**Background**

Rehabilitation clinics need a powered hip walking aid: a two-sided exoskeleton, worn at the waist and thighs, that helps patients to lift each leg in gait training. The clinics run the devices daily on many patients, and their own technicians repair them with hand tools and an arbor press.

**Goals**

- Give each hip up to 12 N m of help, at hip speeds up to 300 degrees a second.
- Allow at least 110 degrees of hip flexion, for sitting, and 30 of extension.
- Let the leg move sideways by 10 degrees in walking, and swing freely with the power off. Knees, feet and hands stay free.
- Run for two hours at a mean 35 W from a 21.6 V supply that the wearer carries.
- Fit hips from 320 to 380 mm broad, waists from 75 to 100 cm, thighs from 38 to 55 cm round, and statures from 155 to 185 cm.

**Constraints**

- Mass: 3.5 kg.
- Size when set for 330 mm hips, without the shoulder harness: 450 mm wide and 270 mm deep.
- One press must cut the help to both legs, even if the control software hangs.
- It charges from the clinics' 25.2 V, 1.5 A chargers, which have a 5.5 mm barrel plug.
- It is used indoors, against clothing and sweat, but not in rain. Waist cushioning and shoulder harness must come off without tools for washing.
- Volume: 600 devices a year.
- The maker builds rehabilitation equipment, machining its own metal and sewing its own soft goods. Its moulds open in a straight line, with no sliding cores.

**Design reasoning**

**Where the 12 N m goes**

A torque on the thigh needs an equal one on the pelvis. I put the thigh cuff 266 mm below the hip axis, so full help is 12 / 0.266 = 45 N on the thigh. The belt is anchored 83 mm above the axis and takes 12 / 0.083 = 145 N on top of its own tension. So the belt has to pull on the frame directly and not through padding. Each half goes round a flat bar bolted to the frame, and the bar spreads the pull across the webbing.

The drives could sit in the back pack and work the hips through cables. Cable friction would then resist the unpowered leg, the cables would wear, and a drive about 50 mm thick would deepen the pack. I put one drive on each hip axis, and the battery and main board in the small of the back. With 350 mm between the pods, the 450 mm limit leaves 50 mm for each.

**A drive in 50 mm**

A frameless ring motor, 50 mm in diameter with an 8 mm stack, gives 0.25 N m steadily and 0.7 at its peak. One planetary stage of 5:1 would ask it for about 2.6 N m. A 50:1 reducer would be easy on the motor, but the leg would feel all motor drag fifty times over. Two planetary stages of 5:1 make 25:1. At an assumed 85 % efficiency the motor needs 12 / (25 × 0.85) = 0.57 N m, and its steady rating gives 5.3 N m at the hip. There is no brake, since the leg must swing freely.

Both stages run in one 72-tooth ring with 18-tooth suns and 27-tooth planets. At module 0.8 the ring's pitch circle would be 57.6 mm, too big to go inside a 50.8 mm bearing. The bearing would then sit beside the gears and add 6.35 mm to a full stack. At module 0.6 the pitch circle is 43.2 mm, and the output bearing goes round the ring, with 2.3 mm of steel between tooth roots and retaining groove. The most loaded sun mesh carries 12 / 5 / 3 / 0.0054 = 148 N. Suns and planets are therefore hobbed and case-hardened, and the ring is hardened alloy steel.

The output arm leaves the pod 15 mm from its inner face, passing 1 mm over the frame's foot. That foot is a closed ring, faced down to 5 mm, which carries the drive and backs the lid that presses on the hip. Rubber-faced stops act 3 degrees beyond the controlled range of 130 forward and 40 back. A magnetic sensor on the rotor and another on the output make homing unnecessary.

**Free sideways, stiff fore and aft**

A rigid leg would fight the hip's sideways motion, so a passive hinge sits 83 mm below the axis, its pin pointing forward. The drive torque still has to cross it: 12 × 183 / 266 = 8.3 N m. I press a hardened 6 mm pin into the arm's tongue and let it turn in two flanged polymer bushes in the fork. Their centres are 24 mm apart, so each carries 344 N, or 7 MPa over 6 by 8 mm. Wear stays in the bushes, which a technician can replace with a press.

The thigh link is 16 by 6 mm aluminium. At the lower of its two upper screws, where it carries the whole moment, it sees 45 N × 142 mm on a section weakened by a 4 mm hole, about 25 MPa. A glass-filled nylon plate spreads the force on the thigh, and one strap runs through both its ends and doubles back.

**A frame that changes width**

Each side is an arm of 8 by 36 mm 6061-T6 plate, laser-cut and rolled round the pelvis. Behind the wearer, hip torque twists it: 12,000 / (0.29 × 36 × 8²) = 18 MPa of shear. Between bolts and corner it turns about a third of a degree; 6 mm plate would turn more than twice as far, and the drive would have to wind that up at each step.

Rows of setting holes in the arms would leave open holes where they are twisted. I put the rows in the back plate, with holes 8 mm apart, and give each arm only four bolt holes there. It goes one step in and four out, which gives 312 to 392 mm between the linings. Waist pad and lining are split behind the pack, so each half moves with its arm and stays lined up with its hip.

The harness to each drive runs along the frame's inner face under a cover and crosses no moving joint. A bight in the pack pays out the 32 mm of outward travel.

**Power and the stop**

Six lithium cells give 21.6 V × 3.5 Ah = 76 Wh. At 12 N m and 300 degrees a second a hip delivers 63 W, for which its motor gives 74; with an estimated 53 W of electrical losses, two hips draw about 12 A. The pack is rated for 10 A, and for 15 A over seconds.

The right-hand button latches. Its contact carries the gate current of both power switches, so a press or a broken wire cuts both drives without the controller. A watchdog covers a hung controller as well.

**Making and mending 600 a year**

Shells and covers are moulded in PC-ABS. With no sliding cores, the arm's slot and the frame's opening run out to the shell's seam, and the button and charging-socket holes are drilled in jigs afterwards. Drive housings, brackets, output arms and forks are milled. Foam is die-cut and webbing is cut hot, so that it doesn't fray. Motors, bearings, battery, buckle, adjusters and snap hooks are bought.

Rotor and stator go into the housing first; then each drive is built gear side up: washer and ring, first planets and carrier, arm with its bearing, second planets, grease, output carrier. Then come bracket and boards. The frame is bolted up, the drives go on, harnesses are laid and the shells close. Legs, pack, belt and soft goods follow. For repair, three screws free a lid and three more a shell.

**Against the brief**

- Torque and speed: met by motor and gears. The motor needs 0.57 of its 0.7 N m and turns at 1250 rpm on (74 + 53) W / 7.8 A = 16 of the 21.6 V. The suns' teeth see about 1,000 MPa of contact pressure, and case-hardened steel endures about 1,500. The frame arms are too weak for full torque and must become titanium, as shown below; the frame is then to be tested, and so is heating in long sessions, since only 5.3 N m is continuous.
- Hip range: met, 130 and 40 degrees against 110 and 30.
- Sideways freedom: met; the hinge is free well past 10 degrees. Knees, feet and hands stay free, since nothing on the leg reaches lower than 299 mm below the hip axis, and the knee of a 155 cm wearer is about 380 mm below it.
- Free swing without power: to be tested; gear and motor drag remain.
- Two hours at 35 W: met with fresh cells, 21.6 × 3.5 / 35 = 2.16 hours; 3.2 Ah cells would give only 1.97. Ageing will shorten it: a loss of 7 % still leaves two hours, and a pack that has lost more falls short. Daily use will get there, so larger cells must go in, or the buyer must agree to replace packs below 3.24 Ah.
- Hip breadth: met, 312 to 392 mm against 320 to 380.
- Waist, thigh and stature: to be tested on wearers. I estimate reach to a 115 cm waist, thighs of 34 to 61 cm and 190 cm stature.
- Mass: missed. I estimate 3.8 kg before cables and grease. The frame and its cable covers are about 0.76 kg of that, and I keep the 8 mm plate for stiffness. Aluminium output carriers would save about 0.16 kg if their pin seats bear it and a washer keeps the planets' steel ends off them; the taller pack, cables and grease add about 0.1, which leaves about 3.7 kg, and titanium frame arms make it about 4.0. Will the buyer accept that?
- Width: met as drawn, 450 mm at the 328 mm setting, the nearest to 330, but with nothing to spare, so the arms' rolling tolerance must lie inward; it grows to 514 at the widest.
- Depth: missed. The pack reaches 172 mm behind the hip axis and the belt buckle 110 in front, 282 in all. The pack must lose 12 mm, by moving main board and speaker out from behind the back plate; it will grow taller, and it must be checked that the harness's rear strap still shortens enough for a wearer of 155 cm.
- One-press stop: to be tested on the finished boards; the circuit provides for it.
- Charger: the socket takes the 5.5 mm plug; charging is to be tested on the finished main board.
- Washing: met. Pads peel off hook-and-loop tape and the harness unhooks.
- Sweat: to be tested. Frame arms, output arms, forks and links are anodised, and the boards are lacquered.
- Volume and repair: not shown. The hours of machining and sewing must be worked out for 600 a year, and repairs tried with hand tools and an arbor press.

The joint of back plate and arms is the spot I trust least. With the frame at its widest and both hips at their peak I estimate 154 MPa at the plate's holes. The load returns at each step, and 6061-T6 endures only about 95 MPa, so an aluminium plate could crack on a walking patient. It would have to be 12 mm thick, for 154 × (8 / 12)² = 68 MPa, and would then touch the main board. So the plate is 8 mm titanium, Ti-6Al-4V, which yields at about 830 MPa and endures about 500. It weighs 0.25 kg, 0.1 more than aluminium, and is anodised so that the setting screws don't seize in it. Its threads are notches and lower what it endures, so it still needs a load test, and the test must repeat the load. The arms are still 6061-T6, and at their outer bolts they carry nearly the same bending on 36 - 2 × 4.5 = 27 mm of metal, where the plate has 42 - 2 × 4 = 34. That makes 154 × 34 / 27 = 194 MPa, twice what they endure, so they could crack before the plate does. They must become titanium too, which adds about 0.3 kg. The test must load them as well, and no patient may walk in the device before they pass.

I haven't put the thinner pack, the titanium arms and the aluminium carriers into the model below yet. All three hold up its release, and so do the buyer's answers on mass and on worn battery packs.

design.py (build123d, millimetres) builds the pieces and their assembly, and ends with product, the parts list, where each made piece names the folder of its shop programs. Its other words: bodies: what moves as one, the first standing still; joins: how the copies of a body hold; joints: a tree, each at 0 in the pose drawn; stops: copies that meet at the end of a range; couples: gears, screws, belts and cables; cables: drawn only; order: each copy with the way it comes from, and how far; show: about six seconds of the product at work; stands: false if it is held, hung or bolted down; mounted: what a wall, door or bench holds; yearly: how many are made in a year; spec: the ratings, loads, sizes and flows of such a product; drives: what moves each axis; tools: tool points with their payload. Part 1 of 4:

FILE: design.py
"""Hip walking-assist exoskeleton: lumbar pack, frame, two geared hip drives, thigh links, cuffs, belt and shoulder harness.

x is the wearer's right, y forward, z up.
"""
import math
from functools import cache

from build123d import *


# ---------------------------------------------------------------- skeleton
HIP_Z = 299  # hip axis above the thigh plates' lower edge
POD_X = 175  # middle to a pod's inner face
POD_T = 50
HINGE_DROP = 83  # hip axis to side hinge
CUFF_DROP = 266  # hip axis to the middle of the cuff
BAND_RISE = 78  # hip axis to the middle of the frame band
FLEXION, EXTENSION = 130, 40
OVERRUN = 3  # from the controller's limit to the stop pad
SWING = 98  # the side hinge is free until the leg is folded: the wearer never reaches its stops
SIDES = (1, -1)  # right, left

# ---------------------------------------------------------------- data sheets: output bearing, speaker, belt buckle
MAIN_D = 50.8  # bore
MAIN_OD = 63.5  # outer diameter
MAIN_B = 6.35  # width
MAIN_PITCH = 57.15  # balls' circle
MAIN_BALL = 3.18  # ball diameter, about
MAIN_N = 33  # balls, about
MAIN_LIP = 59.06  # outer ring's inner diameter at the top; wider where angular contact leaves the shoulder off
MAIN_SEAL, MAIN_SEAL_GRIP = (0.3, 0.7), 0.1  # a lip seal's depth under the face and its thickness; how far rim and lip are squeezed
SPEAKER_D = 40  # outside diameter
SPEAKER_H = 5.5  # depth over all
SPEAKER_RIM = 2.6  # width of the gasket on the rim
SPEAKER_RIM_H = 0.7  # gasket thickness
SPEAKER_TRAY = 3  # basket depth, rim to floor
SPEAKER_FLOOR = 32.6  # diameter of the basket's floor
SPEAKER_CUP = 17  # magnet cup diameter
SPEAKER_VENT = 3.5  # vents in the floor
BUCKLE_STRAP = 38  # width of the strap
BUCKLE_W = 43.5  # width
BUCKLE_H = 8.5  # thickness
BUCKLE_L = 70  # length, closed
BUCKLE_SOCKET = 48  # length of the socket
BUCKLE_POCKET = 30.6  # depth of the pocket for the prongs
BUCKLE_SLOT = 3  # length of a strap slot
BUCKLE_BAR = 4  # width of the end bar, which pinches the strap
BUCKLE_ROUND = 5  # diameter of the middle bar, which the strap goes round
BUCKLE_WALL = 1.5  # wall over the prongs
BUCKLE_RING = 7.5  # length of the socket's closed mouth

# ---------------------------------------------------------------- pod: z runs outward from its inner face, angles from forward to up
POD_R, POD_WALL, POD_SEAM, POD_SHOULDER, POD_DISC_R, POD_DOME, POD_DISH = 57, 2, 5, 13, 30, 2.4, 0.8
DRAFT = 1
HOOD_RISE, HOOD_FROM, HOOD_TO, BLEND_R = 3, 82, 151, 2
NECK_AT, NECK_W, NECK_TOP, NECK_T, NECK_BLEND = 120, 37, 78, 28, 3.5
SCALLOP_R, SCALLOP_DEEP, SCALLOP_FROM, SCALLOP_PITCH, SCALLOPS = 70, 1.5, 196, 22, 11
SLOT_SPARE = 18  # degrees: half the arm's width at the rim, and 3 for the stop pad to be squeezed in
SLOT_FROM, SLOT_TO, SLOT_PLAY = 270 - EXTENSION - OVERRUN - SLOT_SPARE, 270 + FLEXION + OVERRUN + SLOT_SPARE, (1.5, 0.5)  # play toward lid and shell
LID_T, LID_LIP, LID_STEP_R = 3, 2.5, 50
GUARD_FROM, GUARD_TO, GUARD_RISE = -28, 80, 5  # flange on the lid's front edge that keeps the pad off the arm
LID_RIBS, LID_RIB_R = ((-174, 74), (100, 116), (154, 170)), (42.2, 43.8)  # they pass the hip's pressure to the frame's ring
LID_SCREW_AT, LID_SLEEVE, SLEEVE_GRIP = (8, 71, 199), (3.2, 4.5), 0.09  # the sleeves' knurl bites so far
VENT_R, VENT_D, VENT_AT = 40, 3, (230, 272)
BUTTON_Z, BUTTON_FLAT, BUTTON_PANEL, BUTTON_HOLE, BUTTON_TRAVEL = 32, 0.8, 3.6, 12.2, 1.5  # on the front rim, clear above the motor housing's flange
BUTTON_DEPTH, BUTTON_BOOT = {1: 18, -1: 14}, (8, 4)  # the right one latches, and is longer; both come with leads, their tabs potted in a boot
TAPPING_PILOT, TAPPING_CLEAR, BOSS_D = 2.35, 3.2, 6.4  # for ST2.9 screws

# ---------------------------------------------------------------- drive: its x points to the middle of the sector that the arm never enters
DRIVE_AT = 90 + (FLEXION - EXTENSION) / 2
MODULE, SUN_TEETH, PLANET_TEETH, PLANETS, FACE, BACKLASH = 0.6, 18, 27, 3, 5, 0.05
RING_TEETH = SUN_TEETH + 2 * PLANET_TEETH
STAGE = 1 + RING_TEETH / SUN_TEETH
ORBIT_R = MODULE * (SUN_TEETH + PLANET_TEETH) / 2
PIN_D, BUSH_D = 5, 7  # planet pins and their bushes
END_PLAY, PRESS, LEAD_IN = 0.3, 0.03, 0.3
TOOTH_LEAD, HEX_LEAD = 0.5, 30  # chamfer of the tooth ends that meet first, and angle of the hexagon's
THRUST = (14, 47, 0.5)  # washer between the first planets and the housing: bore, outside, thickness
PIN_SEAT = PIN_D - PRESS
FLANGE_Z, WALL_Z, FLOOR_Z, RIM_Z = 24, 25, 27, 45  # levels of the motor housing
FIRST_Z = WALL_Z - END_PLAY - FACE
CARRIER_T, CARRIER_D, HEX_AF = 3, 36, 7.5
CARRIER_Z = FIRST_Z - END_PLAY - CARRIER_T
SECOND_Z = CARRIER_Z - END_PLAY - FACE
OUTPUT_Z, OUTPUT_TOP, OUTPUT_R, OUTPUT_SCREW_R = 6, SECOND_Z - END_PLAY, 38.5, 35
OUTPUT_RECESS = (18, 30, 3)  # lightens the carrier between its pins and its spigot: radii, depth
OUTPUT_DOWEL_AT, OUTPUT_DOWEL_D, DOWEL_PRESS = 270, 2.5, 0.015
DOWEL_L, BRACKET_VENT, OUTPUT_VENT = 8, 2.5, 2.05  # each dowel stops on the shoulder that the reamer leaves; the drilled hole goes on as a vent
OUTPUT_DOWEL_Z = OUTPUT_Z + 1
MAIN_Z, MAIN_LAND = 13, 1.3  # seat of the sealed four-point bearing JA020XP0
RING_SEAT, ARM_SEAT = MAIN_D + 0.01, MAIN_OD - 0.02  # both rings are pressed
MAIN_TOP, ARM_LIP_D = MAIN_Z + MAIN_B, MAIN_OD - 2 * MAIN_LAND
SPIGOT_BORE, OUTPUT_SINK = ARM_LIP_D - 0.4, (5, 2.6)
CLIP_GROOVE_D, CLIP_GROOVE_W, CLIP_T = 49.4, 0.85, 0.8
RING_Z, RING_FLANGE_Z, RING_FLANGE_D, RING_SCREW_R, SCREWS = 11.1, 21, 70, 32, 6
STATOR_D, STATOR_BORE, STACK, END_TURNS, STATOR_Z = 50, 35, 8, 4, 32  # frameless motor 50 x 8
ROTOR_BORE, AIR_GAP, ROTOR_OVER = 26, 0.6, 1
STATOR_SEAT, ROTOR_SEAT = STATOR_D + 0.05, ROTOR_BORE - 0.04  # room for the adhesive
RUNNING, PILOT_PLAY = 0.03, 0.04  # off a shaft that runs, and off a spigot
CUP_D, CUP_RELIEF_D, DISC_D, NOSE_D, LEAD_NOTCH = 58, 48.4, 74, 18, (10, 5)
SMALL_BORE, SMALL_OD, SMALL_B, SMALL_RACE = 6, 13, 5, 8.2  # ball bearing 686-2RS
SMALL_SEAT = SMALL_OD - 0.01
SMALL_Z, SNAP_T, SNAP_GROOVE_D, SNAP_GROOVE_W = (25.5, 31.5), 1, 13.6, 1.1
NOSE_Z, SNAP_GROOVE_Z = SMALL_Z[1] + SMALL_B, SMALL_Z[1] - (SNAP_T + SNAP_GROOVE_W) / 2
SHIM_T, COLLAR_D = 0.5, 7.8
HUB_Z, HUB_TOP, HUB_BORE, HUB_COLLAR_D, SEAT_D = 29, 41.3, NOSE_D + 1, 29, 5  # the nose guides the hub on to its seat
PULLER_R = 7.75  # two M2.5 screws against the nose draw the hub off
PILOT_D, PILOT_BUSH_D = 3, 4.5
MAGNET_D, MAGNET_T, MAGNET_SEAT = 6, 2.5, 6.1
MAGNET_Z = HUB_TOP - 1
HOLDER_SEAT, HOLDER_D, HOLDER_T, MAGNET_PROUD = 16, 15.92, 3.8, 1  # keeps the output magnet away from the carrier's steel
BRACKET_R, BOLT_R = (40, 52), 46
BOLT_AT, DOWEL_AT, POST_AT, DOWEL_D = (-42, -12, 12, 42), (-27, 27), (-64, 0, 64), 3
DOWEL_PROUD = (3.5, 2.5)  # into the frame, and into the motor housing
DOWEL_HOLE = DOWEL_D + 0.05  # there they slip in: the play takes up the scatter of a pair's pitch, and the screws carry the torque
LUG_HALF, EAR_AT, EAR_R, EAR_W = 70, (-112, 112, 180), 47, 10
STOP_AT = 180 - (FLEXION + EXTENSION) / 2 - OVERRUN  # the arm's angle at either stop
STOP_T, STOP_SIZE = 2, (11, 8)
DRIVER_R, DRIVER_HALF, DRIVER_T, SPACER_H = (30.5, 50), 100, 1.6, 5
DRIVER_Z = FLOOR_Z + SPACER_H
DRIVER_PLUGS = {"harness": (35.8, -2.2), "motor": (38.2, 91), "thermistor": (46.4, 77), "rotor": (34.6, -30.5), "output": (45.8, -28), "button": (45.6, -92)}  # radius, angle
MOTOR_PEG = (-1.02, 38.13)  # hole for the peg of the motor's Micro-Fit socket
ENCODER_SIZE, ENCODER_T, ENCODER_HOLE_R, ENCODER_TAPPED, ENCODER_PLUG = (61, 14), 1, 27, 6, (7.9, -4.5)
ENCODER_BED, SIGNAL_D = 1.4, 1.6  # the output sensor's bed in the lid, and its lead
LEAD_AT, CHANNEL_W, CHANNEL_RAMP = {1: 80, -1: 149}, 1.8, (42, 48.5)  # the lead lies in a channel as deep as the bed, which rises beyond the carrier
LEAD_COVER, LEAD_COVER_AT = (26, 10, 0.5), 26  # the strip that shuts the channel
FENCE_R, FENCE_HALF = (50.5, 52), 7  # keeps the lead's slack in the hood

# ---------------------------------------------------------------- output arm, hinge, link and cuff
ARM_W, ARM_T, ARM_MID = 28, 6, 15
ARM_TOP = MAIN_TOP + 1.05
KNUCKLE_W, KNUCKLE_T, TONGUE_W, TONGUE_ROOT, HEAD_L, FLARE_R = 30, 12, 15.8, 1.6, 4, 3
GUSSET_L, GUSSET_PITCH = 12, 8  # two ribs behind the head, on the thigh's side
HINGE_D, HINGE_BUSH, BUSH_FLANGE = 6, (8, 8), (12, 1)  # pin; its bushes' outside and length; their flange
SHOULDER_UP = KNUCKLE_T / 2 * math.tan(math.radians(SWING / 2)) + 0.08  # the ears' sides meet its edge at full swing
FORK_GAP, FORK_FLOOR, FORK_BODY = 18, 9, 17  # the bushes' ends stand 1 into the gap, and guide the tongue with 0.1 of play each
PIN_SHANK = HINGE_D - RUNNING
TONGUE_BORE = PIN_SHANK - DOWEL_PRESS  # the pin is pressed into the tongue, so that only the bushes wear
TAIL_L, TAIL_T, TAIL_SCREWS = 48, KNUCKLE_T / 2, (26, 41)  # lap joint with the link
PIN_HEAD, PIN_GROOVE, PIN_CENTRE = (8, 1.2), (5, 0.75), 1.6
LINK_W, LINK_T, LINK_R, LINK_WRAP, LINK_FLAT, TIP_R = 16, 6, 60, 45, 10, 14
CUFF_W, CUFF_T, CUFF_CORNER_R, CUFF_CORNER = 56, 2, 38, 120
CUFF_HOOK = (45, 48, 1)  # hook tape under each end of the strap: length, width, thickness
PLATE_T, PLATE_WING, PLATE_BAR, PLATE_SLOT, PLATE_SCREW = 3, 29, 8, (8, CUFF_W + 2), 7
PLATE_H = PLATE_SLOT[1] + 8  # at the slots; the middle is as high as the strap
THIGH_PAD_T, THIGH_PAD_CORNER, FLAP_R = 5, 5, 12

# ---------------------------------------------------------------- frame
BAND_H, BAND_T, BAND_Z, BAND_R, BAND_BACK, BAND_GAP, BAND_NECK_W = 36, 8, 6, 78, 131, 13, 30
BEND_X, BEND_Y = POD_X + BAND_Z - BAND_R, BAND_R - BAND_BACK  # centre of the frame's corner
FOOT_R, NECK_ROOT, DRIVER_WAY = (40, 53), 8, 6.2  # the ring that carries drive and lid, its blend into the neck, and its holes to the shell's screws
FOOT_T, FOOT_STEP, FOOT_BLEND = 5, 74, 2  # inside the pod the plate is faced down, so that the output arm passes over it
FOOT_TOP = BAND_Z + FOOT_T
CABLE_SLOT = (62.5, 16, 7)  # the harness's plug passes it
# The back plate has two rows of tapped holes, so that no open hole weakens an arm. Each arm is set from one step in to four out: 312 to 392 between the linings
WIDTH_STEP, WIDTH_ROW, WIDTH_FIRST, WIDTH_HOLES, WIDTH_BOLTS = 8, 9, 12, range(8), (1, 3)  # holes and bolts in steps from the first hole
PLATE_HOLES, BAND_HOLES = ([(WIDTH_FIRST + k * WIDTH_STEP, s * WIDTH_ROW) for k in steps for s in SIDES] for steps in (WIDTH_HOLES, WIDTH_BOLTS))
BACK_PLATE, BACK_WINGS, BACK_POSTS, KEY_SLOT = (90, 56, BAND_T), (148, 42), (36, 23), (9, 12)
COVER_W, COVER_H, COVER_WALL, COVER_FROM = 24, 5.2, 1.4, 83 + WIDTH_STEP  # cable cover
HARNESS_D = 3.4

# ---------------------------------------------------------------- pack: x right, y up, z rearward from the cover's rim
PACK_Y, PACK_Z, PACK_WALL = -131, HIP_Z + 110, 2.4
PACK_HALF = (79, 99)
PACK_OUTLINE = [(0, 99), (28, 98), (54, 92.5), (69.5, 77), (75.5, 52), (78, 15), (79, -25), (78, -54), (71.5, -76), (54, -90), (27, -97.3), (0, -99)]
PACK_CROWN = [(0, 0), (0.4, 10), (1.6, 20), (4.5, 27), (10, 32), (19, 35), (36, 37.2), (62, 38.4)]  # inset, height
PACK_BAND_Y, PACK_BAND_Z = HIP_Z + BAND_RISE - PACK_Z, BAND_BACK + PACK_Y
PANEL_EDGE = [(0, 18), (18, 17.3), (35, 13), (47, 2), (51.5, -14), (54, -34), (58, -51), (67, -61.5), (84, -66)]
PANEL_CREST = [(0, -11), (12, -11.4), (24, -14), (32.5, -21), (36, -31), (39, -44), (46, -58), (60, -69), (84, -75)]
PANEL_FOOT, PANEL_SUNK, PANEL_RISE, PANEL_PLAY = 9, 1, 2.6, 0.15
GRILLE_Y, GRILLE, GRILLE_PITCH, GRILLE_D = -33, (11, 8), 3.2, 1.6
SPEAKER_Z = 33.5
EAR_TIP, EAR_T, EAR_ROOT = 84, 2.2, (76.5, 9)  # flared ears above and below the band: reach, thickness there, and where the flare starts
BASE_T, BASE_FLOOR, POST_SOLID = 6, 2, 17.5
CASE_SCREWS, CASE_SPLIT = [(s * x, y) for x, y in ((42, 83), (48, -77)) for s in SIDES], 19
BATTERY, BATTERY_Y, FOAM_T, CLAMP, CLAMP_X = (114, 70, 21), 38, 2, (136, 16, 4), 63.5
FOAM_SHEET = 1.5 * FOAM_T  # the clamp squeezes it by a third
MAIN_BOARD, MAIN_BOARD_Y, MAIN_BOARD_Z, MAIN_HOLES = (118, 62, 1.6), -33, 20, (54, 26)
MAIN_PLUGS = {"right": (52, 1), "left": (-52, 1), "battery": (20, 23), "thermistor": (42, 26), "charger": (-46, 25), "speaker": (-16, -26)}
SOCKET_AT, SOCKET_X, SOCKET_WALL, SOCKET_HOLE = (8, 11), -79, 4.4, 8.2  # charging socket in the left side
RING_AT = (94.8, 10)  # the anchor ring's bar
RING_W, RING_H, RING_WIRE, RING_PLAY = 22.5, 16.5, 2.5, 0.1
POCKET_W, POCKET_Y, POCKET_WALL = 28, (80, 98.4), 2  # the ring's pocket is shut off from the battery, and drains toward the pad
KEEPER, KEEPER_SCREWS = (17, 17, 4), [(s * 4, 85.5) for s in SIDES]  # the plate that shuts the ring's bar in

# ---------------------------------------------------------------- soft goods
PAD_T, LINING_T, PAD_R, PAD_SIDE, PAD_FRONT_R, PAD_WRAP, TAPE_T = 3, 5, 69, 35, 110, 58, 3
PAD_GAP = WIDTH_STEP  # the pad is parted behind the pack, and each half is set with its frame arm
PAD_TOP, PAD_BOTTOM = 111, 45  # above the hip axis
LUMBAR_TOP = [(PAD_GAP, 215), (44, 213), (65, 203), (77, 180), (82, 138), (86, 118), (102, PAD_TOP)]  # length from the middle, height
LUMBAR_BOTTOM = [(PAD_GAP, 7), (30, 8), (52, 12), (70, 22), (82, 37), (98, PAD_BOTTOM)]
HIP_LOBE = [(172, PAD_BOTTOM), (186, 38), (198, 22), (220, -5), (252, -17), (281, -9), (297, 8), (306, 28), (316, 40.5), (332, PAD_BOTTOM)]
PAD_BAND_W, PAD_BAND_FROM, PAD_BAND_WRAP = 44, 75, 87  # webbing that stiffens the pad behind the frame, its start from the middle, and its way round the corner
PAD_WINDOW, PAD_WINDOW_Y = (28, 40), -40  # the belt's anchor lies in it, under the lining
BACK_TAPE, BACK_TAPE_AT, HIP_TAPE, HIP_TAPE_AT = (58, 25), (-60, 10, 58), (22, 26), (-33, 18)  # hook and loop; at the widest setting the back tapes lap by 26
CUSHION, CUSHION_MID, CUSHION_TAPE_T, CUSHION_TAPE_AT = (140, 204, 5, 40), 111, 2, (-45, 45)  # lumbar cushion over the pad's parting, at every setting
BELT_T, BELT_Z, BELT_STRAIGHT, BELT_R = 1.5, HIP_Z + 83, 45, 110
BELT_TAIL, BELT_KEEPER = (62, 45), (12, 1)  # degrees that the free end runs back and is folded forward: it lets out to a waist of 115 cm
FRONT_TAIL, REAR_TAIL, TAIL_GAP = 38, 75, 0.2  # free ends of the harness straps, the front ones past their twist: they let out to a wearer of 190 cm
TAB_SEWN, STRAP_SEWN = 9, 30  # length of the doubled, sewn ends
STUD_Y, STUD_D, BELT_BAR = -43, 10, (16, 3, 1.4)  # the belt goes round a round-edged bar that is bolted to the frame, to take the drive's reaction
BELT_LAP, LAP_GAP = 1.5 * BUCKLE_STRAP, 0.1  # there it is doubled, and sewn with a box and cross
WEB_W, WEB_T, TAB_W, TAB_L, SEAM = 20, 1.2, 15, 17, 0.02
HOOK_L, HOOK_WIRE, HOOK_R, HOOK_GATE, EYE_H = 22, 2.4, 4.2, 5.4, 6.5
LOCK, LOCK_BAR = (27, 34, 5.3), 4
HARNESS_LEAN, SHOULDER_T, SHOULDER_FROM = 4, 5, 178
SHOULDER_PATH = [("run", 52), ("roll", -15, 200), ("run", 26), ("roll", -143, 36), ("run", 6), ("roll", -18, 200), ("run", 158)]
SHOULDER_LINE = [(0, 21.2, 42), (36, 25, 43), (82, 33.5, 45), (117, 47, 46), (143, 66, 49), (174, 99, 52), (206, 135, 50), (232, 154, 47), (268, 165.5, 45), (315, 170, 45), (360, 170.5, 45)]  # length along, middle, width
TAIL_PAD, YOKE_T, YOKE_AT, REAR_LOCK_AT, FRONT_LOCK_UP = (33, 90), 2, 155, 131, 26
YOKE = (45, 45, 35)  # height, half width, height of its corners
FRONT_LEAN = 5
FRONT_MAIN = [("run", 56), ("roll", -45, 8, 75), ("run", 39), ("roll", 20, 30), ("run", 3), ("sway", -10, 50), ("run", 71)]  # it twists on its way down

MIN = (Align.CENTER, Align.CENTER, Align.MIN)
FLIP, HALF_TURN = Rot(180, 0, 0), Rot(0, 0, 180)


# ================================================================ helpers
def polar(r, angle):
    return r * math.cos(math.radians(angle)), r * math.sin(math.radians(angle))


def level(z):
    return Plane.XY.offset(z)


def turned(*points):
    """A solid of revolution through (diameter, z) points."""
    with BuildPart() as body:
        with BuildSketch(Plane.XZ):
            Polygon(*[(d / 2, z) for d, z in points], align=None)
        revolve(axis=Axis.Z)
    return body.part


def sleeve(bore, outside, z0, z1, edge=0.0):
    """A plain ring, its outer edges broken."""
    rim = [(outside - 2 * edge, z0), (outside, z0 + edge), (outside, z1 - edge), (outside - 2 * edge, z1)] if edge else [(outside, z0), (outside, z1)]
    return turned((bore, z0), *rim, (bore, z1))


def sector(inner, outer, start, end):
    arc = lambda r, *angles: Edge.make_three_point_arc(*[polar(r, a) for a in angles])
    middle = (start + end) / 2
    return Face(Wire([arc(outer, start, middle, end), Edge.make_line(polar(outer, end), polar(inner, end)), arc(inner, end, middle, start), Edge.make_line(polar(inner, start), polar(outer, start))]))


def curved_wall(inner, outer, start, end, z0, z1):
    """Part of a ring, drafted on all four sides from z0 to z1."""
    lean = abs(z1 - z0) * math.tan(math.radians(DRAFT))
    turn = math.degrees(lean / inner)
    with BuildPart() as wall:
        loft([Pos(0, 0, z0) * sector(inner, outer, start, end), Pos(0, 0, z1) * sector(inner + lean, outer - lean, start + turn, end - turn)], ruled=True)
    return wall.part


def post(x, y, z0, z1, d0, d1):
    """A drafted boss or core pin."""
    return Pos(x, y) * turned((0, z0), (d0, z0), (d1, z1), (0, z1))


def drafted(x, y, z0, z1, w, h, taper=DRAFT):
    """A block that narrows from z0 to z1."""
    with BuildPart() as block:
        with BuildSketch(level(z0)):
            with Locations((x, y)):
                Rectangle(w, h)
        extrude(amount=z1 - z0, taper=taper)
    return block.part


def edge_near(builder, place):
    return min(builder.edges(), key=lambda edge: (edge.center() - place.position).length)


def handed(part):
    with BuildPart() as left:
        add(part.mirror(Plane.YZ))
    return left.part


def teeth(count, tip, root, thinner):
    """An involute wheel with a tooth on +x; tip and root in modules from the pitch circle."""
    pitch = MODULE * count / 2
    base, outer, inner = pitch * math.cos(math.radians(20)), pitch + tip * MODULE, pitch - root * MODULE
    involute = lambda r: math.sqrt(max((r / base) ** 2 - 1, 0)) - math.acos(min(base / r, 1))
    half = lambda r: math.degrees((math.pi * MODULE / 2 - thinner) / (2 * pitch) + involute(pitch) - involute(r))
    foot, edges = max(base, inner), []
    for k in range(count):
        at = 360 * k / count
        for way in (-1, 1):
            flank = [polar(r, at + way * half(r)) for r in (foot, (foot + outer) / 2, outer)]
            edges.append(Edge.make_three_point_arc(*flank))
            if foot > inner:
                edges.append(Edge.make_line(polar(inner, at + way * half(foot)), flank[0]))
        edges.append(Edge.make_line(polar(outer, at - half(outer)), polar(outer, at + half(outer))))
        edges.append(Edge.make_line(polar(inner, at + half(foot)), polar(inner, at + 360 / count - half(foot))))
    return Face(Wire(edges))


# A band is a list of steps along its middle: ("run", length[, new width]), ("roll", angle, radius[, skew]) out of its plane,
# ("sway", angle, radius) in its plane. It starts along x, with y across it.
def skew_of(step):
    return step[3] if step[0] == "roll" and len(step) > 3 else 0


def length_of(step):
    return step[1] if step[0] == "run" else math.radians(abs(step[1])) * step[2] / math.cos(math.radians(skew_of(step)))


def stride(step, share=1.0):
    if step[0] == "run":
        return Pos(step[1] * share)
    r, skew = math.copysign(step[2], step[1]), skew_of(step)
    if step[0] == "sway":
        return Pos(0, r) * Rot(0, 0, step[1] * share) * Pos(0, -r)
    return Rot(0, 0, -skew) * Pos(0, length_of(step) * share * math.sin(math.radians(skew)), r) * Rot(0, -step[1] * share, 0) * Pos(0, 0, -r) * Rot(0, 0, skew)


def along(steps, s=None):
    """Where the band is after a length s, or at its end."""
    here, s = Location(), sum(map(length_of, steps)) if s is None else s
    for k, step in enumerate(steps):
        if s <= length_of(step) or k == len(steps) - 1:
            return here * stride(step, s / length_of(step))
        here, s = here * stride(step), s - length_of(step)


def band(steps, width, thickness):
    def cut(at, w, skew=0):
        return at * Rot(0, 0, -skew) * Face.make_rect(w / math.cos(math.radians(skew)), thickness, Plane.YZ)

    here, skews = Location(), [0, *map(skew_of, steps), 0]
    with BuildPart() as strap:
        for k, step in enumerate(steps):
            if step[0] == "run":
                wide = step[2] if len(step) > 2 else width
                ends = [cut(here, width, skews[k]), cut(here * stride(step), wide, skews[k + 2])]
                loft(ends, ruled=True)
                width = wide
            elif skew_of(step):
                loft([cut(here * stride(step, n / 8), width, skew_of(step)) for n in range(9)])
            else:
                way = math.copysign(1, step[1])
                hinge = Axis((0, 0, way * step[2]), (0, -way, 0)) if step[0] == "roll" else Axis((0, way * step[2], 0), (0, 0, way))
                revolve(cut(here, width), hinge.located(here), abs(step[1]))
            here *= stride(step)
    return strap.part


def wrapped(outline, steps, thickness):
    """A flat outline (x along the band, y across) laid on the band."""
    box = outline.bounding_box()
    longer = [("run", 5), *steps, ("run", 5)]
    slab = Pos(-5, box.center().Y) * band(longer, box.size.Y + 20, thickness)
    walls = []
    for edge in outline.edges():
        count = max(int(edge.length / 3), 6)
        frames = [Pos(-5) * along(longer, p.X + 5) * Pos(0, p.Y) for p in edge.positions([k / count for k in range(count + 1)])]
        rails = [Edge.make_spline([(f * Pos(0, 0, z)).position for f in frames], parameters=list(range(count + 1))) for z in (-thickness, thickness)]
        walls.append(Face.make_surface_from_curves(*rails))
    return min(slab.solid().split(Shell(walls), keep=Keep.ALL), key=lambda s: s.bounding_box().diagonal)


def loop(bar, thickness, tail, flat=0.0, gap=SEAM, over=20, ease=None):
    """Steps that take a band round a bar, round or flat, and back on to itself; over and ease: the angle at which it comes down, and the radius at which it lands."""
    r = bar / 2 + 0.1 + thickness / 2
    ease, steep = ease or r, math.radians(over)
    slope = (r - ease + (r + ease) * math.cos(steep) - thickness - gap) / math.sin(steep)
    turn = [("roll", 180, r), ("run", flat), ("roll", over, r)] if flat else [("roll", 180 + over, r)]
    return [*turn, ("run", slope), ("roll", -over, ease), ("run", tail)]


def mirrored(place):
    """Where the left-hand fellow of a right-hand piece goes."""
    plane, flip = Plane(place), lambda v: Vector(-v.X, v.Y, v.Z)
    return frame(flip(plane.origin), -flip(plane.x_dir), flip(plane.z_dir))


def sided(side, place):
    return place if side > 0 else mirrored(place)


def frame(origin, x, z):
    return Location(Plane(origin, x_dir=x, z_dir=z))


# ================================================================ pod shells
def pod_round(r, inset, drop=0.0):
    """The shell's body of revolution, of radius r at the seam."""
    top, lean = POD_T - inset - drop, math.tan(math.radians(DRAFT))
    foot = POD_SEAM - (1 if inset else 0)
    with BuildPart() as body:
        with BuildSketch(Plane.XZ) as half:
            with BuildLine():
                Polyline((0, top - POD_DISH), (0, foot), (r - inset + lean * (POD_SEAM - foot), foot), (r - inset - lean * (top - POD_DOME - POD_SEAM), top - POD_DOME), (POD_DISC_R, top))
                TangentArc((0, top - POD_DISH), (POD_DISC_R, top), tangent=(1, 0))  # the dished middle
            make_face()
            fillet(half.vertices().sort_by(Axis.X)[-2], POD_SHOULDER)
        revolve(axis=Axis.Z)
    return Rot(0, 0, 185) * body.part


def hood_wedge(inset, z0, z1):
    middle, half = (HOOD_FROM + HOOD_TO) / 2, (HOOD_TO - HOOD_FROM) / 2
    apex = inset / math.sin(math.radians(half))
    with BuildPart() as wedge:
        with BuildSketch(level(z0)):
            Polygon(*[(apex + x, y) for x, y in (polar(25, -half), polar(90, -half), polar(90, half), polar(25, half))], align=None)
        extrude(amount=z1 - z0, taper=DRAFT)
    return Rot(0, 0, middle) * wedge.part


def hood_edges(builder):
    """Where the hood's two flanks meet its outside."""
    off = lambda p: abs(math.degrees(math.atan2(p.Y, p.X)) - (HOOD_FROM + HOOD_TO) / 2)
    return [e for e in builder.edges() if all(off(p) > (HOOD_TO - HOOD_FROM) / 2 - 3 and math.hypot(p.X, p.Y) > POD_DISC_R - 0.1 for p in (e @ 0, e @ 0.5, e @ 1))]


@cache
def pod_skin(inset=0.0):
    """Round body, hood and neck; with an inset, the room inside."""
    foot, top, root = POD_SEAM - (1 if inset else 0), NECK_TOP - inset, POD_R - 8
    with BuildPart() as neck:
        with BuildSketch(Plane.XZ):
            with BuildLine():
                side = Line((top, foot), (top - 0.15, FOOT_TOP))
                crown = JernArc(side @ 1, side % 1, NECK_T - inset - FOOT_TOP, 80)
                Polyline(crown @ 1, (root, (crown @ 1).Y + 2), (root, foot), (top, foot))
            make_face()
        extrude(amount=NECK_W, both=True)
        add(drafted(POD_R, 0, foot, POD_T, 80, NECK_W - 2 * inset), mode=Mode.INTERSECT)
        if not inset:
            fillet([e for e in neck.edges() if e.center().Z > foot + 1 and e.center().X > root + 1 and abs(e.center().Y) > 1], BLEND_R)
    with BuildPart() as skin:
        add(pod_round(POD_R + HOOD_RISE, inset, 0.6))
        add(hood_wedge(inset, foot, POD_T + 1), mode=Mode.INTERSECT)
        if not inset:
            fillet([e for e in hood_edges(skin) if e.center().Z > foot + 1], BLEND_R)
        add(pod_round(POD_R, inset))
        add(Rot(0, 0, NECK_AT) * neck.part)
        if not inset:
            fillet([e for e in skin.edges(Select.NEW) if e.center().Z > foot + 1], NECK_BLEND)
    return skin.part


def pod_notches():
    """Open to the seam: the arm's slot, and the mouth of the neck."""
    return [curved_wall(POD_R - 4, POD_R + 60, SLOT_FROM, SLOT_TO, POD_SEAM - 2, ARM_MID + ARM_T / 2 + SLOT_PLAY[1]),
            Rot(0, 0, NECK_AT) * drafted(NECK_TOP + 25, 0, POD_SEAM - 2, BAND_Z + BAND_T + 0.3, 60, BAND_NECK_W + 1.6)]


BUTTON = Pos(POD_R - BUTTON_FLAT - (BUTTON_Z - POD_SEAM) * math.tan(math.radians(DRAFT)), 0, BUTTON_Z) * Rot(0, 90 - DRAFT, 0)


@cache
def pod_shell_moulding():
    crest = pod_round(POD_R, 0).faces().filter_by(GeomType.TORUS)[0].bounding_box()
    reach = POD_SHOULDER * (1 - math.sqrt(0.5))
    spot = Vector(crest.max.X - reach, 0, crest.max.Z - reach) + Vector(1, 0, 1).normalized() * (SCALLOP_R - SCALLOP_DEEP)
    with BuildPart() as room:
        add(pod_skin(POD_WALL))
        with Locations(BUTTON * Pos(-6, 0, -BUTTON_PANEL)):
            Box(30, 36, 5, align=MIN, mode=Mode.SUBTRACT)  # flat for the button's nut
        for angle in EAR_AT:
            add(post(*polar(EAR_R, DRIVE_AT + angle), FLOOR_Z, POD_T, BOSS_D, BOSS_D + 0.5), mode=Mode.SUBTRACT)
    with BuildPart() as shell:
        add(pod_skin())
        with Locations(*[Rot(0, 0, SCALLOP_FROM + k * SCALLOP_PITCH) * Pos(spot) * Rot(0, -45, 0) * Rot(0, 0, 90) for k in range(SCALLOPS)]):
            Sphere(SCALLOP_R, mode=Mode.SUBTRACT)
        with Locations(BUTTON):
            Box(50, 30, 5, align=MIN, mode=Mode.SUBTRACT)  # the button's seat
        add(room.part, mode=Mode.SUBTRACT)
        add(pod_notches(), mode=Mode.SUBTRACT)
        for angle in EAR_AT:
            add(post(*polar(EAR_R, DRIVE_AT + angle), FLOOR_Z, FLOOR_Z + 16.5, TAPPING_PILOT + 0.05, TAPPING_PILOT - 0.2), mode=Mode.SUBTRACT)
    return shell.part


@cache
def make_pod_shell_right():
    with BuildPart() as shell:
        add(pod_shell_moulding())
        with Locations(BUTTON):
            Cylinder(BUTTON_HOLE / 2, 8, mode=Mode.SUBTRACT)
    return shell.part


def make_pod_shell_left():
    return handed(make_pod_shell_right())


@cache
def lid_skin(inset=0.0):
    top = POD_SEAM + (1 if inset else 0)

    def dish(r):
        with BuildPart() as body:
            with BuildSketch(Plane.XZ) as half:
                Polygon((0, inset), (LID_STEP_R - inset / 2, inset), (LID_STEP_R + 1.5 - inset / 2, inset + 1), (r - inset - 0.2, inset + 1), (r - inset, top), (0, top), align=None)
                fillet(half.vertices().sort_by(Axis.X)[-2], 2.5 - inset)
            revolve(axis=Axis.Z)
        return Rot(0, 0, 185) * body.part

    with BuildPart() as neck:
        with BuildSketch(level(top)):
            with Locations(((NECK_TOP + POD_R - 12 - inset) / 2, 0)):
                RectangleRounded(NECK_TOP - POD_R + 12 - inset, NECK_W - 2 * inset, BLEND_R - 0.75 * inset)
        extrude(amount=inset * 0.9 - top, taper=2)
    with BuildPart() as skin:
        add(dish(POD_R + HOOD_RISE))
        add(hood_wedge(inset, top, -1), mode=Mode.INTERSECT)
        add(dish(POD_R))
        add(Rot(0, 0, NECK_AT) * neck.part)
    return skin.part


def lid_notch():
    return Rot(0, 0, NECK_AT) * drafted(NECK_TOP + 15, 0, POD_SEAM + 1, POD_WALL, 40, 12)


LID_SCREWS = [polar(BOLT_R, angle) for angle in LID_SCREW_AT]
LEAD_WAY = {s: Rot(0, 0, LEAD_AT[s]) * Pos(0, s * ENCODER_PLUG[0]) for s in SIDES}  # x runs from the output sensor's plug to the hood
RISER_R = 55.3  # where cables climb the hood, outside the frame's ring
RISER_AT = {s: LEAD_AT[s] + s * math.degrees(math.asin(ENCODER_PLUG[0] / RISER_R)) for s in SIDES}


def lead_channel():
    start, end, high = ENCODER_SIZE[1] / 2, FENCE_R[1] + 0.5, LID_T + 0.05
    with BuildPart() as channel:
        with BuildSketch(Plane.XZ):
            Polygon((start, ENCODER_BED), (CHANNEL_RAMP[0], ENCODER_BED), (CHANNEL_RAMP[1], high), (end, high), (end, BAND_Z), (start, BAND_Z), align=None)
        extrude(amount=CHANNEL_W / 2, both=True)
    return channel.part


def pod_lid(side):
    """Both lids are drawn as right-hand ones; they differ in the way of the sensor's lead."""
    sleeve_seat = LID_SLEEVE[1] - SLEEVE_GRIP
    with BuildPart() as lid:
        add(lid_skin())
        add(curved_wall(POD_R - 1.5, POD_R + GUARD_RISE, GUARD_FROM, GUARD_TO, POD_SEAM, POD_SEAM - 2.5))
        add(lid_skin(POD_WALL), mode=Mode.SUBTRACT)
        add(lid_notch(), mode=Mode.SUBTRACT)
        add(sleeve(0, 2 * LID_STEP_R + 2, 1, LID_T))  # the face that bears on the hip is thicker
        add(curved_wall(POD_R - POD_WALL + 0.05, POD_R - 0.05, SLOT_FROM + 0.4, SLOT_TO - 0.4, POD_SEAM, ARM_MID - ARM_T / 2 - SLOT_PLAY[0]))  # the slot's inner edge
        for outer, top in ((POD_R - 1.2, POD_SEAM), (POD_R - POD_WALL - 0.1, POD_SEAM + LID_LIP)):  # lip inside the shell
            add(curved_wall(POD_R - POD_WALL - 1.5, outer, HOOD_TO + 4, SLOT_FROM - 20, POD_WALL + 0.5, top))
        add([curved_wall(*LID_RIB_R, *span, LID_T - 0.5, BAND_Z) for span in LID_RIBS])
        for x, y in LID_SCREWS:
            add(post(x, y, 1, BAND_Z, 10.2, 10))
            add(post(x, y, -0.1, LID_T, 6.8, 6.6), mode=Mode.SUBTRACT)
            add(post(x, y, LID_T, BAND_Z, sleeve_seat, sleeve_seat), mode=Mode.SUBTRACT)
        with Locations(*[polar(VENT_R, a) for a in VENT_AT]):
            Cylinder(VENT_D / 2, 3 * LID_T, mode=Mode.SUBTRACT)
        add(curved_wall(*FENCE_R, RISER_AT[side] - FENCE_HALF, RISER_AT[side] + FENCE_HALF, LID_T - 0.5, BAND_Z - 0.2))
        with BuildSketch(level(ENCODER_BED)):  # bed, channel and pegs of the output sensor
            RectangleRounded(ENCODER_SIZE[0] + 0.6, ENCODER_SIZE[1] + 0.6, 2, rotation=LEAD_AT[side] + 90)
        extrude(amount=LID_T, mode=Mode.SUBTRACT)
        add(LEAD_WAY[side] * lead_channel(), mode=Mode.SUBTRACT)
        for s in SIDES:
            add(post(*polar(ENCODER_HOLE_R, LEAD_AT[side] + s * 90), 1, ENCODER_BED + 1.8, 2.1, 2.0))
    return lid.part


@cache
def make_pod_lid_right():
    return pod_lid(1)


@cache
def make_pod_lid_left():
    return handed(pod_lid(-1))


@cache
def make_lead_cover():
    with BuildPart() as strip:
        with BuildSketch():
            RectangleRounded(*LEAD_COVER[:2], 2)
        extrude(amount=LEAD_COVER[2])
    return strip.part


# ================================================================ pack
def pack_outline(inset, z):
    fx, fy = (1 - inset / half for half in PACK_HALF)
    points = PACK_OUTLINE + [(-x, y) for x, y in PACK_OUTLINE[-2:0:-1]]
    points = points[11:] + points[:11]
    marks = [0.0]
    for a, b in zip(points, points[1:] + points[:1]):
        marks.append(marks[-1] + math.dist(a, b))
    return Wire([Edge.make_spline([(x * fx, y * fy, z) for x, y in points], periodic=True, parameters=marks)])


@cache
def pack_skin(inset=0.0, fade=False):
    """The cover's crowned body; with an inset, what lies so far inside. fade: a rise that dies away toward the rim."""
    crown, rows = Edge.make_spline(PACK_CROWN), []
    for share in (0, 0.07, 0.14, 0.2, 0.25, 0.3, 0.35, 0.4, 0.46, 0.53, 0.61, 0.7, 0.8, 0.9, 1):
        p, t = crown @ share, crown % share
        deep = inset * (min(0.1 + 3 * share, 1) if fade else 1)
        rows.append(pack_outline(p.X + deep * t.Y, p.Y - deep * t.X - (1 if inset and not share else 0)))
    return Solid.make_loft(rows)


def on_skin(skin, x, y):
    return max(skin.find_intersection_points(Axis((x, y, 0), (0, 0, 1))), key=lambda hit: hit[0].Z)


def both_sides(half):
    return [(-x, y) for x, y in half[:0:-1]] + half


def panel_field(play):
    """The prism that the speaker panel's edge bounds."""
    edge = both_sides([(x - play * (0 < k < 8), y - play) for k, (x, y) in enumerate(PANEL_EDGE)])
    with BuildPart() as field:
        with BuildSketch(level(PANEL_FOOT + play)):
            with BuildLine():
                Spline(*edge)
                Polyline(edge[-1], (edge[-1][0], -120), (edge[0][0], -120), edge[0])
            make_face()
        extrude(amount=50, dir=(0, 0, 1))
    return field.part


BACK_Z, BAND_WAY = PACK_BAND_Z + BAND_T, BAND_H + 1


def band_notches():
    return [drafted(s * (PACK_HALF[0] + 15), PACK_BAND_Y, -2, BACK_Z + 0.3, 44, BAND_WAY) for s in SIDES]


def band_ears():
    """Both ears of the right side, as one block that the band's notch parts."""
    tip, root = (EAR_TIP, BAND_WAY / 2 + EAR_T), (EAR_ROOT[0], BAND_WAY / 2 + EAR_ROOT[1])
    with BuildPart() as ears:
        with BuildSketch():
            with BuildLine():
                TangentArc(tip, root, tangent=(-1, 0))
                mirror(about=Plane.XZ)
                for x, y in (tip, root):
                    Line((x, y), (x, -y))
            make_face()
        extrude(amount=BACK_Z, taper=DRAFT)
    return ears.part


KEEPER_Z, POCKET_Z = (RING_AT[1] + s * (RING_WIRE / 2 + RING_PLAY) for s in (-1, 1))  # either side of the ring's bar


def ring_notch():
    return drafted(0, PACK_HALF[1] + 15, -2, POCKET_Z + POCKET_WALL + 0.15, POCKET_W + 2 * POCKET_WALL + 0.4, 44)


SOCKET = frame((SOCKET_X, *SOCKET_AT), (0, 1, 0), (-1, 0, 0))


@cache
def pack_cover_moulding():
    with BuildPart() as room:
        add(pack_skin(PACK_WALL))
        for x, y in CASE_SCREWS:
            add(post(x, y, CASE_SPLIT, 40, BOSS_D, BOSS_D + 0.5), mode=Mode.SUBTRACT)
        add(drafted(SOCKET_X + SOCKET_WALL - 5, SOCKET_AT[0], 36, 3, 10.3, 19, 0.5), mode=Mode.SUBTRACT)  # seat of the socket's nut
    with BuildPart() as recess:
        add(panel_field(0))
        add(pack_skin(PANEL_SUNK), mode=Mode.SUBTRACT)
    with BuildPart() as cover:
        add(pack_skin())
        add([Pos(0, PACK_BAND_Y) * turn * band_ears() for turn in (Location(), HALF_TURN)])
        add(drafted(SOCKET_X + 2, SOCKET_AT[0], 0, 2 * SOCKET_AT[1] - 4, 4.2, 14, 0.5))
        add(recess.part, mode=Mode.SUBTRACT)
        add(room.part, mode=Mode.SUBTRACT)
        add([*band_notches(), ring_notch()], mode=Mode.SUBTRACT)
        with Locations((0, GRILLE_Y, 30)):
            Cylinder(SPEAKER_D / 2 + 4, 15, align=MIN, mode=Mode.SUBTRACT)  # window for the speaker
        for x, y in CASE_SCREWS:
            add(post(x, y, CASE_SPLIT, CASE_SPLIT + 9.5, TAPPING_PILOT + 0.05, TAPPING_PILOT - 0.15), mode=Mode.SUBTRACT)
    return cover.part


@cache
def make_pack_cover():
    with BuildPart() as cover:
        add(pack_cover_moulding())
        with Locations(SOCKET):
            Cylinder(SOCKET_HOLE / 2, 2 * SOCKET_WALL + 2, mode=Mode.SUBTRACT)
    return cover.part


@cache
def make_speaker_panel():
    raised, cuts = pack_skin(-PANEL_RISE, True), []
    edge, crest = both_sides(PANEL_EDGE[:-1] + [(73, -64)]), both_sides(PANEL_CREST[:-1] + [(69.5, -73)])
    for low, high in zip(edge, crest):
        (a, normal), (b, _) = on_skin(pack_skin(), *low), on_skin(raised, *high)
        a += normal * 0.3
        a, b = a + (a - b) * 0.3, b + (b - a) * 0.4
        cuts.append(Wire.make_polygon([a, b, b + normal * 8, a + normal * 8]))
    columns, rows = GRILLE
    holes = [((i - (columns - 1) / 2) * GRILLE_PITCH, GRILLE_Y + (j - (rows - 1) / 2) * GRILLE_PITCH, 30) for i in range(columns) for j in range(rows)
             if not (i in (0, columns - 1) and j in (0, rows - 1))]
    with BuildPart() as room:
        add(pack_skin(PANEL_SUNK - 0.08))
        add(Pos(0, GRILLE_Y) * turned((SPEAKER_D - 4, 45), (SPEAKER_D - 3.6, SPEAKER_Z), (SPEAKER_D + 0.3, SPEAKER_Z), (SPEAKER_D + 0.4, SPEAKER_Z - 1.5),
                                      (SPEAKER_D + 2.8, SPEAKER_Z - 1.5), (SPEAKER_D + 3.3, 45)), mode=Mode.SUBTRACT)  # the speaker's seat
    with BuildPart() as panel:
        add(raised)
        add(panel_field(PANEL_PLAY), mode=Mode.INTERSECT)
        add(Solid.make_loft(cuts), mode=Mode.SUBTRACT)  # the bevel
        add(room.part, mode=Mode.SUBTRACT)
        with Locations(*holes):
            Cylinder(GRILLE_D / 2, 15, align=MIN, mode=Mode.SUBTRACT)
    return panel.part


def corners(x, y, middle=0):
    return [(i * x, middle + j * y) for i in SIDES for j in SIDES]


CLAMP_Z = BATTERY[2] + FOAM_T + BASE_FLOOR - BASE_T
LANE_W, LANE_MOUTH = 2 * WIDTH_ROW - KEY_SLOT[1] - 0.4, 2 * WIDTH_FIRST - KEY_SLOT[1]  # the harnesses come in between the key slots, and run out along them
TALL_POSTS = [(x, y, MAIN_BOARD_Z) for x, y in corners(*MAIN_HOLES, MAIN_BOARD_Y)] + [(s * CLAMP_X, BATTERY_Y, CLAMP_Z) for s in SIDES]


def base_notches():
    """Through the rim: the band's way, and the harness's under it."""
    return [drafted(s * (PACK_HALF[0] + 13), PACK_BAND_Y, 4, z, 44, wide) for s in SIDES for z, wide in ((PACK_BAND_Z - 0.2, BAND_WAY), (BASE_FLOOR - BASE_T, LANE_W))]


def across_pocket(y0, y1, z0, z1, wide):
    return drafted(0, (y0 + y1) / 2, z0, z1, wide, y1 - y0)

def ring_pocket():
    """The room for the anchor ring, open upward and toward the pad; its bar lies between the keeper's seat and a lug."""
    under, over = (RING_AT[0] + s * (RING_WIRE / 2 + RING_PLAY) for s in (-1, 1))
    with BuildPart() as room:
        add(across_pocket(POCKET_Y[0], PACK_HALF[1] + 40, -BASE_T - 1, KEEPER_Z, POCKET_W))
        add(across_pocket(under, PACK_HALF[1] + 39, KEEPER_Z, POCKET_Z, POCKET_W - 0.6))
        add(across_pocket(over, POCKET_Y[1] - 0.3, POCKET_Z, KEEPER_Z, KEEPER[0] - 1), mode=Mode.SUBTRACT)
    return room.part


def key_slots(wide, z0, z1):
    """One along each row of the back plate's holes; they narrow from z0 to z1."""
    first, last = PLATE_HOLES[0][0], PLATE_HOLES[-1][0]
    with BuildPart() as slots:
        with BuildSketch(level(z0)):
            with Locations(*corners((first + last) / 2, WIDTH_ROW, PACK_BAND_Y)):
                SlotCenterToCenter(last - first, wide)
        extrude(amount=z1 - z0, taper=DRAFT)
    return slots.part.solids()


@cache
def make_pack_base():
    """: the pad covers it."""
    floor, lip = BASE_FLOOR - BASE_T, PACK_WALL + 0.3
    in_lengths = lambda edge: Wire([edge.trim(k / 12, (k + 1) / 12) for k in range(12)])
    ruled = lambda *rows: Solid.make_loft([in_lengths(pack_outline(*row).edge()) for row in rows], ruled=True)
    posts = [(x, y, BACK_Z) for x, y in corners(*BACK_POSTS, PACK_BAND_Y)] + TALL_POSTS
    guide = lambda x0, x1, way: drafted((x0 + x1) / 2, PACK_BAND_Y + way * (BAND_WAY / 2 + 0.8), floor, BACK_Z - 0.2, x1 - x0, 1.6, 0.5)
    reach = BACK_WINGS[0] / 2 - 2
    cradle = [drafted(x, y, floor, 6, 1.5, 16) for x, y in corners(BATTERY[0] / 2 + 1.1, 20, BATTERY_Y)] + [drafted(x, y, floor, 6, 18, 1.5) for x, y in corners(20, BATTERY[1] / 2 + 1.1, BATTERY_Y)]
    wide, roof = POCKET_W + 2 * POCKET_WALL, POCKET_Z + POCKET_WALL
    pocket = [across_pocket(POCKET_Y[0] - POCKET_WALL, POCKET_Y[1] - 5, floor, KEEPER_Z + POCKET_WALL, wide - 0.1), across_pocket(POCKET_Y[1] - 7, POCKET_Y[1], 0, roof, wide),
              across_pocket(POCKET_Y[1] - 5.6, POCKET_Y[1] - 3.5, floor, roof + 2.5, wide + 5),  # a collar laps the cover's notch
              *[post(x, y, KEEPER_Z, KEEPER_Z + 11.5, BOSS_D + 0.3, BOSS_D) for x, y in KEEPER_SCREWS]]
    well = turned((0, -BASE_T), (7, -BASE_T), (6.2, CASE_SPLIT - 2), (TAPPING_CLEAR, CASE_SPLIT - 2), (TAPPING_CLEAR, CASE_SPLIT), (0, CASE_SPLIT))
    with BuildPart() as base:
        add(ruled((2, -BASE_T), (0.2, 0)))
        add(ruled((lip, 0), (lip + 0.15, 2.5)))
        add(ruled((lip + 1.8, floor), (lip + 1.6, 3)), mode=Mode.SUBTRACT)
        add(base_notches(), mode=Mode.SUBTRACT)
        add([post(x, y, floor, z, BOSS_D + 0.02 * z + 0.1, BOSS_D) for x, y, z in posts] + [post(x, y, floor, CASE_SPLIT, 10.2, 9.4) for x, y in CASE_SCREWS] + cradle + pocket)
        add([ring_pocket(), *[post(x, y, KEEPER_Z, KEEPER_Z + 10, TAPPING_PILOT + 0.05, TAPPING_PILOT - 0.15) for x, y in KEEPER_SCREWS]], mode=Mode.SUBTRACT)
        add([guide(-reach, reach, 1), guide(-reach, -LANE_MOUTH / 2, -1), guide(LANE_MOUTH / 2, reach, -1)])  # they guide the arms, and shut their bolts off from the board
        add(key_slots(KEY_SLOT[1], floor, PACK_BAND_Z - 0.3))  # under the pad, a key reaches the bolts that set the frame's width
        add(key_slots(KEY_SLOT[0] + 0.2, -BASE_T, PACK_BAND_Z), mode=Mode.SUBTRACT)
        add([post(x, y, max(z - 16, floor + 0.5), z, TAPPING_PILOT - 0.2, TAPPING_PILOT + 0.05) for x, y, z in posts] + [Pos(x, y) * well for x, y in CASE_SCREWS], mode=Mode.SUBTRACT)
        add([post(x, y, -BASE_T, z - POST_SOLID, 4, 3.7) for x, y, z in TALL_POSTS], mode=Mode.SUBTRACT)  # the tall posts are cored from below
    return base.part


@cache
def back_plate_outline():
    with BuildSketch() as outline:
        (x0, y0), (x1, y1) = ((long / 2, high / 2) for long, high in (BACK_PLATE[:2], BACK_WINGS))
        quarter = [(x0, y0), (x0 + y0 - y1, y1), (x1, y1)]
        half = quarter + [(x, -y) for x, y in quarter[::-1]]
        Polygon(*half, *[(-x, -y) for x, y in half], align=None)
        fillet(outline.vertices(), 5)
    return outline.sketch


@cache
def make_back_plate():
    with BuildPart() as plate:
        extrude(back_plate_outline(), BACK_PLATE[2], dir=(0, 0, 1))
        with Locations(*[(s * x, y) for x, y in PLATE_HOLES for s in SIDES]):
            Cylinder(4 / 2, BACK_PLATE[2], align=MIN, mode=Mode.SUBTRACT)  # M4
        with Locations(*corners(*BACK_POSTS)):
            Cylinder(3.4 / 2, BACK_PLATE[2], align=MIN, mode=Mode.SUBTRACT)
    return plate.part


KEEPER_Y = POCKET_Y[1] - 0.5 - KEEPER[1] / 2


@cache
def make_ring_keeper():
    with BuildPart() as keeper:
        with BuildSketch():
            RectangleRounded(*KEEPER[:2], 2)
            with Locations(*[(x, y - KEEPER_Y) for x, y in KEEPER_SCREWS]):
                Circle(TAPPING_CLEAR / 2, mode=Mode.SUBTRACT)
        extrude(amount=KEEPER[2])
    return keeper.part


@cache
def make_battery_clamp():
    with BuildPart() as clamp:
        with BuildSketch():
            RectangleRounded(*CLAMP[:2], 5)
            with Locations(*[(s * CLAMP_X, 0) for s in SIDES]):
                Circle(3.4 / 2, mode=Mode.SUBTRACT)
        extrude(amount=CLAMP[2])
    return clamp.part


@cache
def make_battery_foam():
    with BuildPart() as foam:
        with BuildSketch():
            RectangleRounded(BATTERY[0] - 6, CLAMP[1], 2)
        extrude(amount=FOAM_SHEET)
    return foam.part


@cache
def make_main_board():
    with BuildPart() as board:
        with BuildSketch():
            RectangleRounded(*MAIN_BOARD[:2], 4)
            with Locations(*corners(*MAIN_HOLES)):
                Circle(3.2 / 2, mode=Mode.SUBTRACT)
        extrude(amount=MAIN_BOARD[2])
    return board.part


# ================================================================ frame, in the right pod's coordinates
BAND_PATH = [("roll", -90, BAND_R + BAND_T / 2), ("run", BEND_X - BAND_GAP)]
BAND_START = frame((BEND_Y, BAND_RISE, BAND_Z + BAND_T / 2), (-1, 0, 0), (0, 0, 1))
BAND_BOLTS = [BAND_START * along(BAND_PATH) * Pos(BAND_GAP - x, y, BAND_T / 2) for x, y in BAND_HOLES]
STUD_BOLT = Pos(STUD_Y, BELT_Z - HIP_Z, BAND_Z + BAND_T)


@cache
def frame_foot():
    """The flat front end of a frame arm: it turns down into the neck and ends in a ring round the output."""
    lean, half = math.radians(NECK_AT - 90), BAND_NECK_W / 2
    at = lambda s, t: (-s * math.sin(lean) - t * math.cos(lean), s * math.cos(lean) - t * math.sin(lean))
    knee = lambda y, t: at((y + t * math.sin(lean)) / math.cos(lean), t)
    top, bottom = BAND_RISE + BAND_H / 2, BAND_RISE - BAND_H / 2
    near = lambda sketch, p: sketch.vertices().sort_by_distance((*p, 0))[0]
    with BuildSketch() as foot:
        Polygon((BEND_Y, top), (BEND_Y, bottom), knee(bottom, half), at(BOLT_R - 3, half), at(BOLT_R - 3, -half), knee(top, -half), align=None)
        fillet(near(foot, knee(top, -half)), 25)
        fillet(near(foot, knee(bottom, half)), 1.5)
        Circle(FOOT_R[1])
        Circle(FOOT_R[0], mode=Mode.SUBTRACT)
        fillet([near(foot, at(math.sqrt(FOOT_R[1] ** 2 - half ** 2), s * half)) for s in SIDES], NECK_ROOT)
        with Locations(at(CABLE_SLOT[0], 0)):
            SlotOverall(*CABLE_SLOT[1:], rotation=NECK_AT, mode=Mode.SUBTRACT)
    return foot.sketch


def foot_facing():
    """What is milled off the foot, up to a blended step inside the neck."""
    with BuildPart() as waste:
        with Locations((FOOT_STEP, 0, FOOT_TOP)):
            Box(FOOT_STEP + FOOT_R[1] + 5, 2 * FOOT_R[1] + 10, BAND_T, align=(Align.MAX, Align.CENTER, Align.MIN))
        fillet(waste.edges().group_by(Axis.Z)[0].sort_by(Axis.X)[-1], FOOT_BLEND)
    return Rot(0, 0, NECK_AT) * waste.part


@cache
def make_frame_arm_right():
    with BuildPart() as arm:
        extrude(Pos(0, 0, BAND_Z) * frame_foot(), BAND_T, dir=(0, 0, 1))
        add(foot_facing(), mode=Mode.SUBTRACT)
        add(BAND_START * band(BAND_PATH, BAND_H, BAND_T))
        for r, angles, d in ((BOLT_R, BOLT_AT, 4.5), (BOLT_R, DOWEL_AT, DOWEL_HOLE), (EAR_R, EAR_AT, DRIVER_WAY)):
            with Locations(*[(*polar(r, DRIVE_AT + a), BAND_Z) for a in angles]):
                Cylinder(d / 2, FOOT_T, align=MIN, mode=Mode.SUBTRACT)
        with Locations(*[(x, y, BAND_Z) for x, y in LID_SCREWS]):
            Cylinder(3 / 2, FOOT_T, align=MIN, mode=Mode.SUBTRACT)  # M3
        with Locations(*BAND_BOLTS):
            Cylinder(4.5 / 2, 2 * BAND_T, mode=Mode.SUBTRACT)
        with Locations(STUD_BOLT):
            Cylinder(4 / 2, 2 * BAND_T, mode=Mode.SUBTRACT)  # M4
    return arm.part


def make_frame_arm_left():
    return handed(make_frame_arm_right())


def cover_body(inset=0.0, longer=0.0):
    """Round the frame's corner, which is the z axis: from +x to -y, then straight toward the pack."""
    face, back, half = BAND_R + (1 if inset else 0), BAND_R - COVER_H + inset, COVER_W / 2 - 1.6 * inset
    with BuildPart() as body:
        with BuildSketch(Plane.XZ) as section:
            Polygon((face, -half - 0.6 * (face - BAND_R)), (face, half + 0.6 * (face - BAND_R)), (back, half - 0.6 * (BAND_R - back)), (back, -half + 0.6 * (BAND_R - back)), align=None)
        revolve(axis=Axis((0, 0, 0), (0, 0, -1)), revolution_arc=90)
        extrude(Rot(0, 0, -90) * section.sketch, BEND_X - COVER_FROM + longer, dir=(-1, 0, 0))
        if longer:
            extrude(section.sketch, longer, dir=(0, 1, 0))
    return body.part


@cache
def make_cable_cover():
    with BuildPart() as cover:
        add(cover_body())
        add(cover_body(COVER_WALL, 1), mode=Mode.SUBTRACT)
    return cover.part


# ================================================================ drive
def stop_face(side):
    """On the bracket's end, z toward the arm."""
    return Rot(0, 0, side * STOP_AT) * frame((math.sqrt(BOLT_R ** 2 - (ARM_W / 2 + STOP_T) ** 2), -side * (ARM_W / 2 + STOP_T), ARM_MID + 0.5), (1, 0, 0), (0, side, 0))


@cache
def bracket_outline():
    with BuildSketch() as outline:
        add(sector(*BRACKET_R, -STOP_AT, STOP_AT))
        for s in SIDES:
            with Locations(Rot(0, 0, s * STOP_AT) * Pos(BOLT_R, 0)):
                Rectangle(40, ARM_W + 2 * STOP_T, mode=Mode.SUBTRACT)
    return outline.sketch


DOWEL_Z = (FOOT_TOP - DOWEL_PROUD[0], FLANGE_Z + DOWEL_PROUD[1] - DOWEL_L)


def dowel_seat(d, mouth, floor):
    """A reamed seat with its lead-in, from one level to another."""
    lead = math.copysign(LEAD_IN, floor - mouth)
    return turned((0, mouth), (d + 2 * LEAD_IN, mouth), (d, mouth + lead), (d, floor), (0, floor))
